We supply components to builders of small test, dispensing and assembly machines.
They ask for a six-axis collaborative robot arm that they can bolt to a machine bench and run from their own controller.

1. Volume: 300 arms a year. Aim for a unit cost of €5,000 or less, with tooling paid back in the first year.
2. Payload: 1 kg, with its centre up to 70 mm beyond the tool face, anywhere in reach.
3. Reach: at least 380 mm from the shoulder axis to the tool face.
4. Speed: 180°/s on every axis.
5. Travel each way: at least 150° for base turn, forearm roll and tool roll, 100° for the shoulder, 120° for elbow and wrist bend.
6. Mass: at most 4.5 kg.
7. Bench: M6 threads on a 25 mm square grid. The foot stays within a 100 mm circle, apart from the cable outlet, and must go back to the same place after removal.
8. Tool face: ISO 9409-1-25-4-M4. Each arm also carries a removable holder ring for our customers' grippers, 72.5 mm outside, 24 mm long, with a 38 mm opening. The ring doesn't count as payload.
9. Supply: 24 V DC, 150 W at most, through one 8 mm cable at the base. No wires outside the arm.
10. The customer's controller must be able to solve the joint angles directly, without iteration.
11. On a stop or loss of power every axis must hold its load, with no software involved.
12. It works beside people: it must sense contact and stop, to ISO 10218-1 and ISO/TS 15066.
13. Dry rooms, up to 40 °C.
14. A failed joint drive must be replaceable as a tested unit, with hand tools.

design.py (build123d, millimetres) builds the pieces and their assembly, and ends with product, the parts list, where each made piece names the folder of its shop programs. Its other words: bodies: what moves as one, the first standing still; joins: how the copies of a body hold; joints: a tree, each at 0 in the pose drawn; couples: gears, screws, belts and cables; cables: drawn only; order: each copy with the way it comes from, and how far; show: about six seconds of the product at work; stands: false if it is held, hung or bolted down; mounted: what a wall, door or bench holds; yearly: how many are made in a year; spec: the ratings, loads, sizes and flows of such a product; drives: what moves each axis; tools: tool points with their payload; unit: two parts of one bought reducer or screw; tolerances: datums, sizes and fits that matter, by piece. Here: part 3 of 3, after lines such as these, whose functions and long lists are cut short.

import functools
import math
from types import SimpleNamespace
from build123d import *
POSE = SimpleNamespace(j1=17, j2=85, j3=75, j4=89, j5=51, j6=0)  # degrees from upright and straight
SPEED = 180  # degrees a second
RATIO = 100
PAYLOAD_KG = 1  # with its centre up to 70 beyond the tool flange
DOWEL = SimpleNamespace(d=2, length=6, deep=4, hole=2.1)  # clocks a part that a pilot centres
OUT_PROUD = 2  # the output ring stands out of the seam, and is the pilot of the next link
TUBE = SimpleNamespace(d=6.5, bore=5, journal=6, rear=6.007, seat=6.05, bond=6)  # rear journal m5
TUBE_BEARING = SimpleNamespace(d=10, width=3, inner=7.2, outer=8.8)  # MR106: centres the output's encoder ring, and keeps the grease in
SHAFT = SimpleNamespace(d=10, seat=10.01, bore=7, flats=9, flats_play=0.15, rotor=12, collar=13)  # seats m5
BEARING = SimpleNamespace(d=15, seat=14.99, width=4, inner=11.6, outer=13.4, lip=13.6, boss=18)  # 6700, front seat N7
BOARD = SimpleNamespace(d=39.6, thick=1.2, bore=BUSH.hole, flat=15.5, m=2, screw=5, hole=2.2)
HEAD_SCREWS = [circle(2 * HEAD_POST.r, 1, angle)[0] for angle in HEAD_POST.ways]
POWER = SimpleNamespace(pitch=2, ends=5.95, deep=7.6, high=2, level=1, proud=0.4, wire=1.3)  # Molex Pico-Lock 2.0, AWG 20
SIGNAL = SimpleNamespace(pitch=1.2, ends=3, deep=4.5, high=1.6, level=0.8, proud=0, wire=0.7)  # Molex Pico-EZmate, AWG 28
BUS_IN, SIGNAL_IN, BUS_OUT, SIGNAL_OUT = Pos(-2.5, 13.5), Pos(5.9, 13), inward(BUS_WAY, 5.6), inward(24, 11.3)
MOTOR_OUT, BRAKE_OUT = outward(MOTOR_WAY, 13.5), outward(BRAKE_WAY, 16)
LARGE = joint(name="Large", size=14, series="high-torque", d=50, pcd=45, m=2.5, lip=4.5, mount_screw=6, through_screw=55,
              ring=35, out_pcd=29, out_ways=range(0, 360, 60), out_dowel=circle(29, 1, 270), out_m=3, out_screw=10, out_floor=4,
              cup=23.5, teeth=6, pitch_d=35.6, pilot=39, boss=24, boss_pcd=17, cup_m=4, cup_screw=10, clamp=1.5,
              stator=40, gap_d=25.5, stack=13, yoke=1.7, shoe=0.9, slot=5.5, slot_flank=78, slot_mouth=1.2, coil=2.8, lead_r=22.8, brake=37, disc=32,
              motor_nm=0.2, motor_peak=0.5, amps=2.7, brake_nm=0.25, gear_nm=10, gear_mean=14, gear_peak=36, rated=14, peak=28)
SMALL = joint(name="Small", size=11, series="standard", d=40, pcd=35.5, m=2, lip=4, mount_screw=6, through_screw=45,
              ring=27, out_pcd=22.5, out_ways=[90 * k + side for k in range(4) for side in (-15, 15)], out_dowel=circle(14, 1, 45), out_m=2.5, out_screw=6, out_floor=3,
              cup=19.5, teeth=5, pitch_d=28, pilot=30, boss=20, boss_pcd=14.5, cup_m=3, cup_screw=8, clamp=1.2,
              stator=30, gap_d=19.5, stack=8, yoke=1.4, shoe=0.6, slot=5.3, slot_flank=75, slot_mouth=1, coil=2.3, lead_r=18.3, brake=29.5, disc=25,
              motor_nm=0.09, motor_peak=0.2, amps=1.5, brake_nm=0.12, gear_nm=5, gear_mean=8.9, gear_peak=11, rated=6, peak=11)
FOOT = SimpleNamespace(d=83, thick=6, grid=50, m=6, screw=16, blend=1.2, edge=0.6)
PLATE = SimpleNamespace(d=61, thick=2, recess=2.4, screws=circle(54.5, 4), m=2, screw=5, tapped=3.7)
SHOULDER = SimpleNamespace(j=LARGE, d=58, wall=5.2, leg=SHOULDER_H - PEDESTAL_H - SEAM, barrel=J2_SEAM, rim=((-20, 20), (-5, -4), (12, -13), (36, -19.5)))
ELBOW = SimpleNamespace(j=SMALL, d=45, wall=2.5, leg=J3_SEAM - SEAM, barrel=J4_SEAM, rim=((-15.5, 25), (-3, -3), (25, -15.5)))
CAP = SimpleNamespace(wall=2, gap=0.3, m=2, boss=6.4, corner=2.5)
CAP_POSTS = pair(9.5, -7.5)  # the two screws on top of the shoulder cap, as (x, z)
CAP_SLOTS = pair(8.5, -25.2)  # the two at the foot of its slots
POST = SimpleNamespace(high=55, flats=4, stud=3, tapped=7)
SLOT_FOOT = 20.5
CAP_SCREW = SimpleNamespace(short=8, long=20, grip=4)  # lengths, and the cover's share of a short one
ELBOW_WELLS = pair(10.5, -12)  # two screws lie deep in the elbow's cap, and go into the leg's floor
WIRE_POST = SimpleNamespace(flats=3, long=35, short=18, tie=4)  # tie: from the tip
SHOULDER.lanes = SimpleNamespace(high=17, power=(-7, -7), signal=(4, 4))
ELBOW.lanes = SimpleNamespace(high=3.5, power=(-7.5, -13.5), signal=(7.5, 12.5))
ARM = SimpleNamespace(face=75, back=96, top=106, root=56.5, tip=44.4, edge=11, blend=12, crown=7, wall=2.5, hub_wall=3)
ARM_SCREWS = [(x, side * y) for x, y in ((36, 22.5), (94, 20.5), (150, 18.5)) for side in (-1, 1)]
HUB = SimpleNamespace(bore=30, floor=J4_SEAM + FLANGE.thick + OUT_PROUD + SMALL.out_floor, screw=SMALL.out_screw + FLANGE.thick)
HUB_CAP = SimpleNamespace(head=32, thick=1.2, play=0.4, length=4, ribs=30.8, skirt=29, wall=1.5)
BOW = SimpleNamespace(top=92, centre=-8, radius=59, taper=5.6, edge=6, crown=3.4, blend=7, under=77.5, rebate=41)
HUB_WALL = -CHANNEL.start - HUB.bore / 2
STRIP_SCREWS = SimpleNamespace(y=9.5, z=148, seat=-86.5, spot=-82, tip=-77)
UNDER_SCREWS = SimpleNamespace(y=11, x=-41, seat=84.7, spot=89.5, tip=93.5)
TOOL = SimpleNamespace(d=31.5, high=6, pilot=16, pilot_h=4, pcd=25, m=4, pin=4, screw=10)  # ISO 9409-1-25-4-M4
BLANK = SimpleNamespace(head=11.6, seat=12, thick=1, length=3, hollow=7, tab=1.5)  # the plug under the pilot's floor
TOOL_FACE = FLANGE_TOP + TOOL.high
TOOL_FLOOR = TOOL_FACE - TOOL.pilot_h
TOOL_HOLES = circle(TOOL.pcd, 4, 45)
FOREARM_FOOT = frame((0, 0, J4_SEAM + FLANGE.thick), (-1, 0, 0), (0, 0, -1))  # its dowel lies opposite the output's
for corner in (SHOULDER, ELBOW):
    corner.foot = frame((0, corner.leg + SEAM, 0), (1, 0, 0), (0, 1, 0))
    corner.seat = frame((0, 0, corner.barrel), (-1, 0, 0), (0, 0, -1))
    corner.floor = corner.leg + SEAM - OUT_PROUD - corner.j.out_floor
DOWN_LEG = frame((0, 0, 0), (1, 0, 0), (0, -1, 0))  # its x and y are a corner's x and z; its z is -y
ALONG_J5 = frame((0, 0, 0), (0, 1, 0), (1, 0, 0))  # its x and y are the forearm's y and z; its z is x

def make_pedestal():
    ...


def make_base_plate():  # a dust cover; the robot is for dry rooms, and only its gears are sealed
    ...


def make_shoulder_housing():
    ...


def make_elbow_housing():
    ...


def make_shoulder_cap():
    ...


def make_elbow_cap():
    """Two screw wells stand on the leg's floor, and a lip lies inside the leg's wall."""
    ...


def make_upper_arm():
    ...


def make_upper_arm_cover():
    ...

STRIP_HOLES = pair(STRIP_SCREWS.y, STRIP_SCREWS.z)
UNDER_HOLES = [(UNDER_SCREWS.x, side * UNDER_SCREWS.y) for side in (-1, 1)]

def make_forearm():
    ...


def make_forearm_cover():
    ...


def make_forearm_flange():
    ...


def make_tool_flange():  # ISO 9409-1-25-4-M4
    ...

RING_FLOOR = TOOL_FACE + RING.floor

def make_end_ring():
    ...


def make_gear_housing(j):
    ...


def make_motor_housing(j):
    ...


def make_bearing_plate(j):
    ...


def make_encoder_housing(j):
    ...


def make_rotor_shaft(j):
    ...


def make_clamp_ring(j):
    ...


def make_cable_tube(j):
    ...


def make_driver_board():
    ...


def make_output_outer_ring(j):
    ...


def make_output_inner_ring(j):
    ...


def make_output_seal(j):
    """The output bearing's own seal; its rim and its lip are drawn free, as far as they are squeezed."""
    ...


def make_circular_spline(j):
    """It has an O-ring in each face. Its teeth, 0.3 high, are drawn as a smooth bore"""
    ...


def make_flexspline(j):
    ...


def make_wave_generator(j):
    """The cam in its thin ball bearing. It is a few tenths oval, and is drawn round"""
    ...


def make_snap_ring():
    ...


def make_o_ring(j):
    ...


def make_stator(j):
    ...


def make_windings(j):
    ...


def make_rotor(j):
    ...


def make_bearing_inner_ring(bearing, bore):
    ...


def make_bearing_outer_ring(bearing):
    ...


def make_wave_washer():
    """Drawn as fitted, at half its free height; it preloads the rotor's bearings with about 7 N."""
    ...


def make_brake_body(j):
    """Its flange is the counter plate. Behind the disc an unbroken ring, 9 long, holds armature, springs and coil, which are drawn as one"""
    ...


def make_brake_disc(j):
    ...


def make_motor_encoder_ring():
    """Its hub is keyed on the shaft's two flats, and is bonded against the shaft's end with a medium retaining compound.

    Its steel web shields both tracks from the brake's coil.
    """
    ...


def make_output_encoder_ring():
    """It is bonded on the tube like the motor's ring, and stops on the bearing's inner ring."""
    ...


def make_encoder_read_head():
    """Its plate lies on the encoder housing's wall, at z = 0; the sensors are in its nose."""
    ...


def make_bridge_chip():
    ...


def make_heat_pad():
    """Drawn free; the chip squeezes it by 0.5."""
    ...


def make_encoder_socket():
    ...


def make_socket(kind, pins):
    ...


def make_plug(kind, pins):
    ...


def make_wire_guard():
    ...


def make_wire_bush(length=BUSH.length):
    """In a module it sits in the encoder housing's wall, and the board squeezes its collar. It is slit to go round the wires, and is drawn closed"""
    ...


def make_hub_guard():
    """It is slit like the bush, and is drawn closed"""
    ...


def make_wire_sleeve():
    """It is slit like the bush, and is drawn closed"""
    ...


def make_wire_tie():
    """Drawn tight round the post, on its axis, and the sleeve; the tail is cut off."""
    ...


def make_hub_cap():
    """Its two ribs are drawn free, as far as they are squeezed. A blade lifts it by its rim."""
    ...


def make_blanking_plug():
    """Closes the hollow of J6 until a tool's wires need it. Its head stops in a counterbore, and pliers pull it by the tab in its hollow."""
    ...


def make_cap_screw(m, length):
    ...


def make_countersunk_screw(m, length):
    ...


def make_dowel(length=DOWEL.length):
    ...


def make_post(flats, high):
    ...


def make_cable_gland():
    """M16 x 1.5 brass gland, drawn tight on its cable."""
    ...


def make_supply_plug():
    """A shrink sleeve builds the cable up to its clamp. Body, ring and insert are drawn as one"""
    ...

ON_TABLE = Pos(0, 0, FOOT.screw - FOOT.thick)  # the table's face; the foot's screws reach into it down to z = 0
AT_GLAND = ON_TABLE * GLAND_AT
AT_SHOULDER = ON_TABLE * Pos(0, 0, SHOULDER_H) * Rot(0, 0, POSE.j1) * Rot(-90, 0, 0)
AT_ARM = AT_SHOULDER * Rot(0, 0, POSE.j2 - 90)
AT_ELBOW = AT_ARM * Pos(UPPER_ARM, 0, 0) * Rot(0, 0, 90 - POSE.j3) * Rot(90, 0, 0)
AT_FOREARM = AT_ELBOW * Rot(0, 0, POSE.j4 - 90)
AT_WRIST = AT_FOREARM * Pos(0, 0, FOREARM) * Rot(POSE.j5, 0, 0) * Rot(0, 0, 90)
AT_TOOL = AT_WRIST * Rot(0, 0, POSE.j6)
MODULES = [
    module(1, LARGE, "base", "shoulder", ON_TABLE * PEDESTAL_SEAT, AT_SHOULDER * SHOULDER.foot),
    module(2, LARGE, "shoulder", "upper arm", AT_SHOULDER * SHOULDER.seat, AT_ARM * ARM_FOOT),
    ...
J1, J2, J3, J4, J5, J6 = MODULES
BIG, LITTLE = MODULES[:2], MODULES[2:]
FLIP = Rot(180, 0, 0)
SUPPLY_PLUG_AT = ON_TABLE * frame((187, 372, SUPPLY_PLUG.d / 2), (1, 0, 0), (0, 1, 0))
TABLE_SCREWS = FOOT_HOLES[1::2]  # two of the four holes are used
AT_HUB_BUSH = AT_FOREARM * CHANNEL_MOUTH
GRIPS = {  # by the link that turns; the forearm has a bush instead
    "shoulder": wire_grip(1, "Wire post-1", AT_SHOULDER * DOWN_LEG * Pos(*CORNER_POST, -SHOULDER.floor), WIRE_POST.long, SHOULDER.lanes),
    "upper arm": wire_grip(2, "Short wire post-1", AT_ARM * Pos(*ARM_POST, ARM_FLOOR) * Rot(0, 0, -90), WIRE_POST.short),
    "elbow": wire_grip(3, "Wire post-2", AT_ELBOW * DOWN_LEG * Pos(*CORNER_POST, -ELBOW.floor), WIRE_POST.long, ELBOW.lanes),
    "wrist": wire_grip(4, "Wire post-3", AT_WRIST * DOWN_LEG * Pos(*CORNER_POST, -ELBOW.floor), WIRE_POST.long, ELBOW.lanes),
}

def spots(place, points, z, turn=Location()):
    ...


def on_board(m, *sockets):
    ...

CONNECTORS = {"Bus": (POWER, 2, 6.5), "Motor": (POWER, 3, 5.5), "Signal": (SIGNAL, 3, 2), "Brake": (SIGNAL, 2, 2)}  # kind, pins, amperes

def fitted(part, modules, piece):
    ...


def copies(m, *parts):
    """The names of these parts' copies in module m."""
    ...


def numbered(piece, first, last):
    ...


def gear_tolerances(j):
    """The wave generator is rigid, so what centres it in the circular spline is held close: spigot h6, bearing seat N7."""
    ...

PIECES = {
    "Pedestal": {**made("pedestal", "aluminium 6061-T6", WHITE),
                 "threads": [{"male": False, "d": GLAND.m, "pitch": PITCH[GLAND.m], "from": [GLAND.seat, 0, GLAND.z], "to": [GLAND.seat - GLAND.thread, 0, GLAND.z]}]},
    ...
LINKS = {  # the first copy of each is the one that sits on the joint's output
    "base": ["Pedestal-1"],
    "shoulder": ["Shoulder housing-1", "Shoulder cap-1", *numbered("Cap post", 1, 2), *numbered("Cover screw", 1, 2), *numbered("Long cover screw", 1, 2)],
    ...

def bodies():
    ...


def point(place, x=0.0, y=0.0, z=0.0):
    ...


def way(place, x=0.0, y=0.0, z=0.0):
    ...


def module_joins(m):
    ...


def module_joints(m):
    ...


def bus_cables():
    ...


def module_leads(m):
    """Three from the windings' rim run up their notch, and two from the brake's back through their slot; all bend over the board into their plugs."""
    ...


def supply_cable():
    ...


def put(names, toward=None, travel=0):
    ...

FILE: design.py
def plug_step(m, name, socket, kind):
    """A power plug comes down before its socket and slides in; a signal plug is pressed in from above."""
    (place,) = on_board(m, socket)
    if kind is SIGNAL:
        return put([name], way(place, z=1), 60)
    return {"put": [name], "path": [[round(length * v, 3) for v in toward] for length, toward in ((kind.deep - 1.2, way(place, y=1)), (60, way(place, z=1)))]}


def module_steps(m):
    """A module is built on the bench, on its output bearing. The long pin guides each part on to the screws' holes."""
    rear, front, far = way(m.seat, z=1), way(m.seat, z=-1), round(m.j.board_end) + 10
    (front_outer, rear_outer), (front_inner, rear_inner) = copies(m, "Rotor bearing outer ring"), copies(m, "Rotor bearing inner ring")
    o_rings = [put([ring], rear, far) for ring in copies(m, "O-ring")]

    def behind(*parts):
        return put(copies(m, *parts), rear, far)

    rotor = [put(copies(m, "rotor shaft")), behind("motor rotor"), put([rear_outer, rear_inner], rear, far)]
    motor = [put(copies(m, "motor housing")), put([front_outer, front_inner], rear, far), behind("motor stator", "motor windings"), {"group": f"{m.name} rotor", "steps": rotor},
             put([f"@{m.name} rotor"], rear, far), behind("Wave washer"), behind("bearing plate"), put(copies(m, "wave generator"), front, far), put(copies(m, "Snap ring"), front, 10)]
    board = [put(copies(m, "Driver board")), put(copies(m, "Encoder socket", "Bridge chip"), front, 10), behind(*(f"{use} socket" for use in CONNECTORS))]
    plugs = [("Motor plug", MOTOR_OUT, POWER), ("Brake plug", BRAKE_OUT, SIGNAL)] + [("Bus plug", BUS_OUT, POWER), ("Signal plug", SIGNAL_OUT, SIGNAL)] * (m is not J6)
    return {"group": m.name, "steps": [
        put(copies(m, "output bearing outer ring", "output bearing inner ring")), put(copies(m, "output seal"), front, 15), put(copies(m, "Mount dowel", "Output dowel"), front, 15),
        behind("flexspline"), behind("clamp ring"), behind("flexspline screw"), behind("cable tube"), behind("stack pin"),
        o_rings[0], behind("gear housing"), o_rings[1], behind("circular spline"), o_rings[2],
        {"group": f"{m.name} motor", "steps": motor}, put([f"@{m.name} motor"], rear, far), behind("brake", "brake disc"),
        behind("Motor encoder ring"), behind("Tube bearing outer ring", "Tube bearing inner ring"), behind("Output encoder ring"),
        behind("encoder housing"), behind("through screw"), behind("Encoder read head"), behind("Thermal pad", "Wire bush"), put(copies(m, "Wire guard"), front, 15),
        {"group": f"{m.name} board", "steps": board}, put([f"@{m.name} board"], rear, 20), behind("Board screw"),
        *(plug_step(m, copies(m, plug)[-1], socket, kind) for plug, socket, kind in plugs)]}


def joint_steps(m, *then):
    """The module slides in from behind and is drawn against the lip; the next link goes on its output. The arm comes apart from the tool's end."""
    rear, front = way(m.seat, z=1), way(m.seat, z=-1)
    return [module_steps(m), put([f"@{m.name}"], rear, 120), put(copies(m, "mount screw"), front, 20),
            plug_step(m, copies(m, "Bus plug")[0], BUS_IN, POWER), plug_step(m, copies(m, "Signal plug")[0], SIGNAL_IN, SIGNAL), *then,
            put(LINKS[m.moves][:1], front, 20), *[put(copies(m, "output screw"), front, 80)] * (m is not J4)]


def grip_steps(link):
    """With the joint at its zero, once the next module is in."""
    grip = GRIPS[link]
    along = way(grip.foot, z=1)
    return [put([grip.post], along, 60), put([grip.sleeve_name], along, 30), {"put": [grip.tie_name], "in_place": "tied"}]


def cover_steps(cover, toward, *screws):
    return [put([cover], toward, 60), *(put(names, side, 60) for names, side in screws)]


def order():
    up, down, over_hub, under_bow = [0, 0, 1], [0, 0, -1], way(AT_FOREARM, z=1), way(AT_FOREARM, z=-1)
    j3, j5, elbow, wrist = way(J3.seat, z=1), way(J5.seat, z=1), way(AT_ELBOW, y=-1), way(AT_WRIST, y=-1)
    return [
        put(["Pedestal-1"]),
        *joint_steps(J1, put(["Cable gland-1"], [1, 0, 0], 20), put(["Base plate-1"], down, 10),
                     put(numbered("Base plate screw", 1, 4), down, 10), put(numbered("Table screw", 1, 2), up, 30)),
        *joint_steps(J2, *grip_steps("shoulder")), *joint_steps(J3, *grip_steps("upper arm")), *joint_steps(J4, *grip_steps("elbow")),
        put(["Forearm dowel-1"], over_hub, 20), put(["Forearm-1"], over_hub, 20), put(numbered("Forearm screw", 1, 8), over_hub, 40),
        put(["Hub guard-1"], over_hub, 40), put(["Hub bush-1"], way(AT_HUB_BUSH, z=1), 60), put(["Hub cap-1"], over_hub, 20),
        *joint_steps(J5), *joint_steps(J6, *grip_steps("wrist")), put(["Blanking plug-1"], way(AT_TOOL, z=1), 20),
        put(["End ring-1"], way(AT_TOOL, z=1), 20), put(numbered("Ring screw", 1, 4), way(AT_TOOL, z=1), 30), put(numbered("Cap post", 1, 2), up, 70),
        *cover_steps("Shoulder cap-1", up, (numbered("Cover screw", 1, 2) + numbered("Long cover screw", 1, 2), up)),
        *cover_steps("Upper arm cover-1", j3, (numbered("Cover screw", 3, 8), j3)),
        *cover_steps("Elbow cap-1", elbow, (numbered("Cover screw", 16, 17), elbow)),
        *cover_steps("Forearm cover-1", j5, (numbered("Cover screw", 13, 15) + numbered("Cover screw", 9, 10), j5), (numbered("Cover screw", 11, 12), under_bow)),
        *cover_steps("Elbow cap-2", wrist, (numbered("Cover screw", 18, 19), wrist)),
        put(["Supply plug-1"], up, 30)]


ABOVE, DOWN = (40, -72), (58, -78)


def reach(j1, j2, j3, j6, seconds):
    angles = {"j1": j1, "j2": j2, "j3": j3, "j4": 0, "j5": j2 - j3 - 180, "j6": j6}
    return {"move": {axis.upper(): angle - getattr(POSE, axis) for axis, angle in angles.items()}, "seconds": seconds}


if __name__ == "__main__":
    elbow_housing, elbow_cap = make_elbow_housing(), make_elbow_cap()
    screw = functools.cache(make_cap_screw)
    dowel, post, plate_screw = make_dowel(), make_post(POST.flats, POST.high), make_countersunk_screw(PLATE.m, PLATE.screw)
    wire_post, sleeve, tie = make_post(WIRE_POST.flats, WIRE_POST.long), make_wire_sleeve(), make_wire_tie()
    assembly = Compound(children=[
        ON_TABLE * make_pedestal(),  # Pedestal-1
        ON_TABLE * Pos(0, 0, PLATE.recess) * FLIP * make_base_plate(),  # Base plate-1
        *[p * plate_screw for p in spots(ON_TABLE, PLATE.screws, PLATE.recess - PLATE.thick, FLIP)],  # Base plate screw
        AT_GLAND * make_cable_gland(),  # Cable gland-1
        SUPPLY_PLUG_AT * make_supply_plug(),  # Supply plug-1
        *[p * screw(FOOT.m, FOOT.screw) for p in spots(ON_TABLE, TABLE_SCREWS, FOOT.thick)],  # Table screw
        AT_SHOULDER * make_shoulder_housing(),  # Shoulder housing-1
        AT_SHOULDER * make_shoulder_cap(),  # Shoulder cap-1
        *[p * post for p in spots(AT_SHOULDER * DOWN_LEG, CAP_POSTS, -SHOULDER.floor)],  # Cap post
        AT_ARM * make_upper_arm(),  # Upper arm-1
        AT_ARM * make_upper_arm_cover(),  # Upper arm cover-1
        *[p * elbow_housing for p in (AT_ELBOW, AT_WRIST)],  # Elbow housing
        *[p * elbow_cap for p in (AT_ELBOW, AT_WRIST)],  # Elbow cap
        AT_FOREARM * make_forearm_flange(),  # Forearm flange-1
        AT_FOREARM * make_forearm(),  # Forearm-1
        AT_FOREARM * make_forearm_cover(),  # Forearm cover-1
        *[p * screw(SMALL.out_m, HUB.screw) for p in spots(AT_FOREARM * FOREARM_FOOT, SMALL.out, -OUT_PROUD - SMALL.out_floor, FLIP)],  # Forearm screw
        AT_FOREARM * FOREARM_FOOT * Pos(*SMALL.out_dowel[0], DOWEL.deep - OUT_PROUD) * FLIP * dowel,  # Forearm dowel-1
        AT_FOREARM * Pos(0, 0, HUB.floor) * make_hub_guard(),  # Hub guard-1
        AT_HUB_BUSH * make_wire_bush(HUB_WALL),  # Hub bush-1
        AT_FOREARM * Pos(0, 0, BOW.top - HUB_CAP.thick) * make_hub_cap(),  # Hub cap-1
        AT_TOOL * make_tool_flange(),  # Tool flange-1
        AT_TOOL * make_end_ring(),  # End ring-1
        AT_TOOL * Pos(0, 0, TOOL_FLOOR - BLANK.thick) * make_blanking_plug(),  # Blanking plug-1
        *[GRIPS[link].foot * wire_post for link in ("shoulder", "elbow", "wrist")],  # Wire post
        GRIPS["upper arm"].foot * make_post(WIRE_POST.flats, WIRE_POST.short),  # Short wire post-1
        *[grip.sleeve * sleeve for grip in GRIPS.values()],  # Wire sleeve
        *[grip.tie * tie for grip in GRIPS.values()],  # Wire tie
        *[p * screw(TOOL.m, TOOL.screw) for p in spots(AT_TOOL, TOOL_HOLES, RING_FLOOR)],  # Ring screw
        *[p * screw(CAP.m, CAP_SCREW.short) for p in spots(AT_SHOULDER * DOWN_LEG, CAP_POSTS, POST.high - SHOULDER.floor + CAP.wall)],  # Cover screw
        *[p * screw(CAP.m, CAP_SCREW.short) for p in spots(AT_ARM, ARM_SCREWS, ARM.back + CAP_SCREW.grip)],  # Cover screw
        *[p * screw(CAP.m, CAP_SCREW.short) for p in spots(AT_FOREARM * ALONG_J5, STRIP_HOLES, STRIP_SCREWS.seat, FLIP)],  # Cover screw
        *[p * screw(CAP.m, CAP_SCREW.short) for p in spots(AT_FOREARM, UNDER_HOLES, UNDER_SCREWS.seat, FLIP)],  # Cover screw
        *[p * screw(CAP.m, CAP_SCREW.short) for p in spots(J5.seat, HEAD_SCREWS, SMALL.board_z + CAP_SCREW.grip)],  # Cover screw
        *[p * screw(CAP.m, CAP_SCREW.short) for at in (AT_ELBOW, AT_WRIST) for p in spots(at * DOWN_LEG, ELBOW_WELLS, CAP_SCREW.grip - ELBOW.floor)],  # Cover screw
        *[p * screw(CAP.m, CAP_SCREW.long) for p in spots(AT_SHOULDER * DOWN_LEG, CAP_SLOTS, -SLOT_FOOT)],  # Long cover screw
        *fitted("output bearing outer ring", BIG, make_output_outer_ring(LARGE)),  # Large output bearing outer ring
        *fitted("output bearing inner ring", BIG, make_output_inner_ring(LARGE)),  # Large output bearing inner ring
        *fitted("output seal", BIG, make_output_seal(LARGE)),  # Large output seal
        *fitted("gear housing", BIG, make_gear_housing(LARGE)),  # Large gear housing
        *fitted("circular spline", BIG, make_circular_spline(LARGE)),  # Large circular spline
        *fitted("flexspline", BIG, make_flexspline(LARGE)),  # Large flexspline
        *fitted("wave generator", BIG, make_wave_generator(LARGE)),  # Large wave generator
        *fitted("clamp ring", BIG, make_clamp_ring(LARGE)),  # Large clamp ring
        *fitted("cable tube", BIG, make_cable_tube(LARGE)),  # Large cable tube
        *fitted("O-ring", BIG, make_o_ring(LARGE)),  # Large O-ring
        *fitted("motor housing", BIG, make_motor_housing(LARGE)),  # Large motor housing
        *fitted("motor stator", BIG, make_stator(LARGE)),  # Large motor stator
        *fitted("motor windings", BIG, make_windings(LARGE)),  # Large motor windings
        *fitted("motor rotor", BIG, make_rotor(LARGE)),  # Large motor rotor
        *fitted("rotor shaft", BIG, make_rotor_shaft(LARGE)),  # Large rotor shaft
        *fitted("bearing plate", BIG, make_bearing_plate(LARGE)),  # Large bearing plate
        *fitted("brake", BIG, make_brake_body(LARGE)),  # Large brake
        *fitted("brake disc", BIG, make_brake_disc(LARGE)),  # Large brake disc
        *fitted("encoder housing", BIG, make_encoder_housing(LARGE)),  # Large encoder housing
        *fitted("stack pin", BIG, make_dowel(LARGE.through_screw)),  # Large stack pin
        *fitted("mount screw", BIG, screw(LARGE.m, LARGE.mount_screw)),  # Large mount screw
        *fitted("through screw", BIG, screw(LARGE.m, LARGE.through_screw)),  # Large through screw
        *fitted("flexspline screw", BIG, screw(LARGE.cup_m, LARGE.cup_screw)),  # Large flexspline screw
        *fitted("output screw", BIG, screw(LARGE.out_m, LARGE.out_screw)),  # Large output screw
        *fitted("output bearing outer ring", LITTLE, make_output_outer_ring(SMALL)),  # Small output bearing outer ring
        *fitted("output bearing inner ring", LITTLE, make_output_inner_ring(SMALL)),  # Small output bearing inner ring
        *fitted("output seal", LITTLE, make_output_seal(SMALL)),  # Small output seal
        *fitted("gear housing", LITTLE, make_gear_housing(SMALL)),  # Small gear housing
        *fitted("circular spline", LITTLE, make_circular_spline(SMALL)),  # Small circular spline
        *fitted("flexspline", LITTLE, make_flexspline(SMALL)),  # Small flexspline
        *fitted("wave generator", LITTLE, make_wave_generator(SMALL)),  # Small wave generator
        *fitted("clamp ring", LITTLE, make_clamp_ring(SMALL)),  # Small clamp ring
        *fitted("cable tube", LITTLE, make_cable_tube(SMALL)),  # Small cable tube
        *fitted("O-ring", LITTLE, make_o_ring(SMALL)),  # Small O-ring
        *fitted("motor housing", LITTLE, make_motor_housing(SMALL)),  # Small motor housing
        *fitted("motor stator", LITTLE, make_stator(SMALL)),  # Small motor stator
        *fitted("motor windings", LITTLE, make_windings(SMALL)),  # Small motor windings
        *fitted("motor rotor", LITTLE, make_rotor(SMALL)),  # Small motor rotor
        *fitted("rotor shaft", LITTLE, make_rotor_shaft(SMALL)),  # Small rotor shaft
        *fitted("bearing plate", LITTLE, make_bearing_plate(SMALL)),  # Small bearing plate
        *fitted("brake", LITTLE, make_brake_body(SMALL)),  # Small brake
        *fitted("brake disc", LITTLE, make_brake_disc(SMALL)),  # Small brake disc
        *fitted("encoder housing", LITTLE, make_encoder_housing(SMALL)),  # Small encoder housing
        *fitted("stack pin", LITTLE, make_dowel(SMALL.through_screw)),  # Small stack pin
        *fitted("mount screw", LITTLE, screw(SMALL.m, SMALL.mount_screw)),  # Small mount screw
        *fitted("through screw", LITTLE, screw(SMALL.m, SMALL.through_screw)),  # Small through screw
        *fitted("flexspline screw", LITTLE, screw(SMALL.cup_m, SMALL.cup_screw)),  # Small flexspline screw
        *fitted("output screw", LITTLE, screw(SMALL.out_m, SMALL.out_screw)),  # Small output screw
        *fitted("Rotor bearing outer ring", MODULES, make_bearing_outer_ring(BEARING)),  # Rotor bearing outer ring
        *fitted("Rotor bearing inner ring", MODULES, make_bearing_inner_ring(BEARING, SHAFT.d)),  # Rotor bearing inner ring
        *fitted("Wave washer", MODULES, make_wave_washer()),  # Wave washer
        *fitted("Mount dowel", MODULES, dowel),  # Mount dowel
        *fitted("Output dowel", MODULES, dowel),  # Output dowel
        *fitted("Motor encoder ring", MODULES, make_motor_encoder_ring()),  # Motor encoder ring
        *fitted("Output encoder ring", MODULES, make_output_encoder_ring()),  # Output encoder ring
        *fitted("Encoder read head", MODULES, make_encoder_read_head()),  # Encoder read head
        *fitted("Driver board", MODULES, make_driver_board()),  # Driver board
        *fitted("Board screw", MODULES, screw(BOARD.m, BOARD.screw)),  # Board screw
        *fitted("Wire guard", MODULES, make_wire_guard()),  # Wire guard
        *fitted("Snap ring", MODULES, make_snap_ring()),  # Snap ring
        *fitted("Tube bearing outer ring", MODULES, make_bearing_outer_ring(TUBE_BEARING)),  # Tube bearing outer ring
        *fitted("Tube bearing inner ring", MODULES, make_bearing_inner_ring(TUBE_BEARING, TUBE.journal)),  # Tube bearing inner ring
        *fitted("Wire bush", MODULES, make_wire_bush()),  # Wire bush
        *fitted("Bridge chip", MODULES, make_bridge_chip()),  # Bridge chip
        *fitted("Thermal pad", MODULES, make_heat_pad()),  # Thermal pad
        *fitted("Encoder socket", MODULES, make_encoder_socket()),  # Encoder socket
        *fitted("Bus socket", MODULES, make_socket(POWER, 2)),  # Bus socket
        *fitted("Bus plug", MODULES, make_plug(POWER, 2)),  # Bus plug
        *fitted("Motor socket", MODULES, make_socket(POWER, 3)),  # Motor socket
        *fitted("Motor plug", MODULES, make_plug(POWER, 3)),  # Motor plug
        *fitted("Signal socket", MODULES, make_socket(SIGNAL, 3)),  # Signal socket
        *fitted("Signal plug", MODULES, make_plug(SIGNAL, 3)),  # Signal plug

        *fitted("Brake socket", MODULES, make_socket(SIGNAL, 2)),  # Brake socket
        *fitted("Brake plug", MODULES, make_plug(SIGNAL, 2)),  # Brake plug
    ])

product = {
    "name": "ATAR six-axis desktop cobot",
    "yearly": 300,
    "pieces": PIECES,
    "tolerances": {**gear_tolerances(LARGE), **gear_tolerances(SMALL)},
    "bodies": bodies(),
    "joins": [*(join for m in MODULES for join in module_joins(m)), ["Blanking plug-1", "Tool flange-1", "press"], ["Forearm dowel-1", "Forearm flange-1", "glue"],
              *([part, "Forearm-1", "press"] for part in ("Hub guard-1", "Hub bush-1", "Hub cap-1")), ["Hub guard-1", "Forearm flange-1", "press"],
              *([grip.tie_name, held, "tie"] for grip in GRIPS.values() for held in (grip.post, grip.sleeve_name))],
    "joints": [hinge for m in MODULES for hinge in module_joints(m)],
    "couples": [{"follows": m.rotor, "drive": m.name, "ratio": -RATIO, "between": copies(m, "wave generator", "flexspline"), "unit": True} for m in MODULES],
    "drives": [{"joint": m.name, "by": copies(m, "motor stator", "motor rotor"), "rated": m.j.rated, "peak": m.j.peak, "speed": SPEED, "brake": True} for m in MODULES],
    "tools": [{"on": "Tool flange-1", "at": point(AT_TOOL, z=TOOL_FACE), "payload_kg": PAYLOAD_KG}],
    # 24 V rail: from the outside controller, 1.2 A as a rule. The controller shares out 6.3 A at most among the joints, and is fused for that.
    #   The black cable brings it to the bus-in socket of J1; red and black wires take it from each board's bus-out through the tube to the next.
    #   A braking chopper in the controller, on the arm's side of its contactor, holds the rail under 26 V; the boards' 24 V surge diodes take spikes only.
    # RUN rail: 24 V through a contact of the stop button, on the orange wire; 0.75 A while the brakes open, 0.12 A to hold them.
    #   A 1 A fuse of its own, in the controller, guards that thin wire and its plugs.
    # 3.3 V rail: a step-down converter on each board, 0.15 A, for its controller, CAN transceiver and encoder.
    # Motors J1 to J6: the three-phase bridge (8 A peak) on the joint's own board, by three leads to the motor socket. J1 and J2 take 2.7 A rms,
    #   and 5.4 at peak torque. The board limits I2t to its motor's rating, and a thermistor on the bridge's heat vias cuts it back before the chip would shut down.
    # Brakes J1 to J6: from RUN alone, by two leads to the brake socket; a MOSFET with a free-wheel diode opens each, then holds it at 40% duty.
    # Encoders J1 to J6: the read head plugs into the socket under the board, and is read over SPI.
    # CAN: the yellow and green pair runs with the other wires; on the board of J6 a solder link brings in the 120 ohm terminator.
    # Stop button: on the controller. One contact opens RUN: that closes all brakes and raises each bridge's DRVOFF pin, with no firmware,
    #   whatever a falling arm feeds into the 24 V rail. The other drops the contactor in that rail.
    "cables": [supply_cable(), *bus_cables(), *(lead for m in MODULES for lead in module_leads(m))],
    "order": order(),  # the bus wires go in with their plugs, bushes and sleeves, and have no steps of their own
    "show": [reach(-80, *ABOVE, 0, 1.5), reach(-80, *DOWN, 0, 0.6), reach(-80, *ABOVE, 0, 0.6), reach(0, *ABOVE, 170, 1.1), reach(0, *DOWN, 170, 0.6),
             reach(0, *ABOVE, 170, 0.5), {"move": {m.name: 0 for m in MODULES}, "seconds": 1.5}],
    "stands": False,
    "mounted": ["Pedestal-1", *numbered("Table screw", 1, 2)],
    "spec": {"grams": 3600,
             "volts": 24, "watts": 150},
}
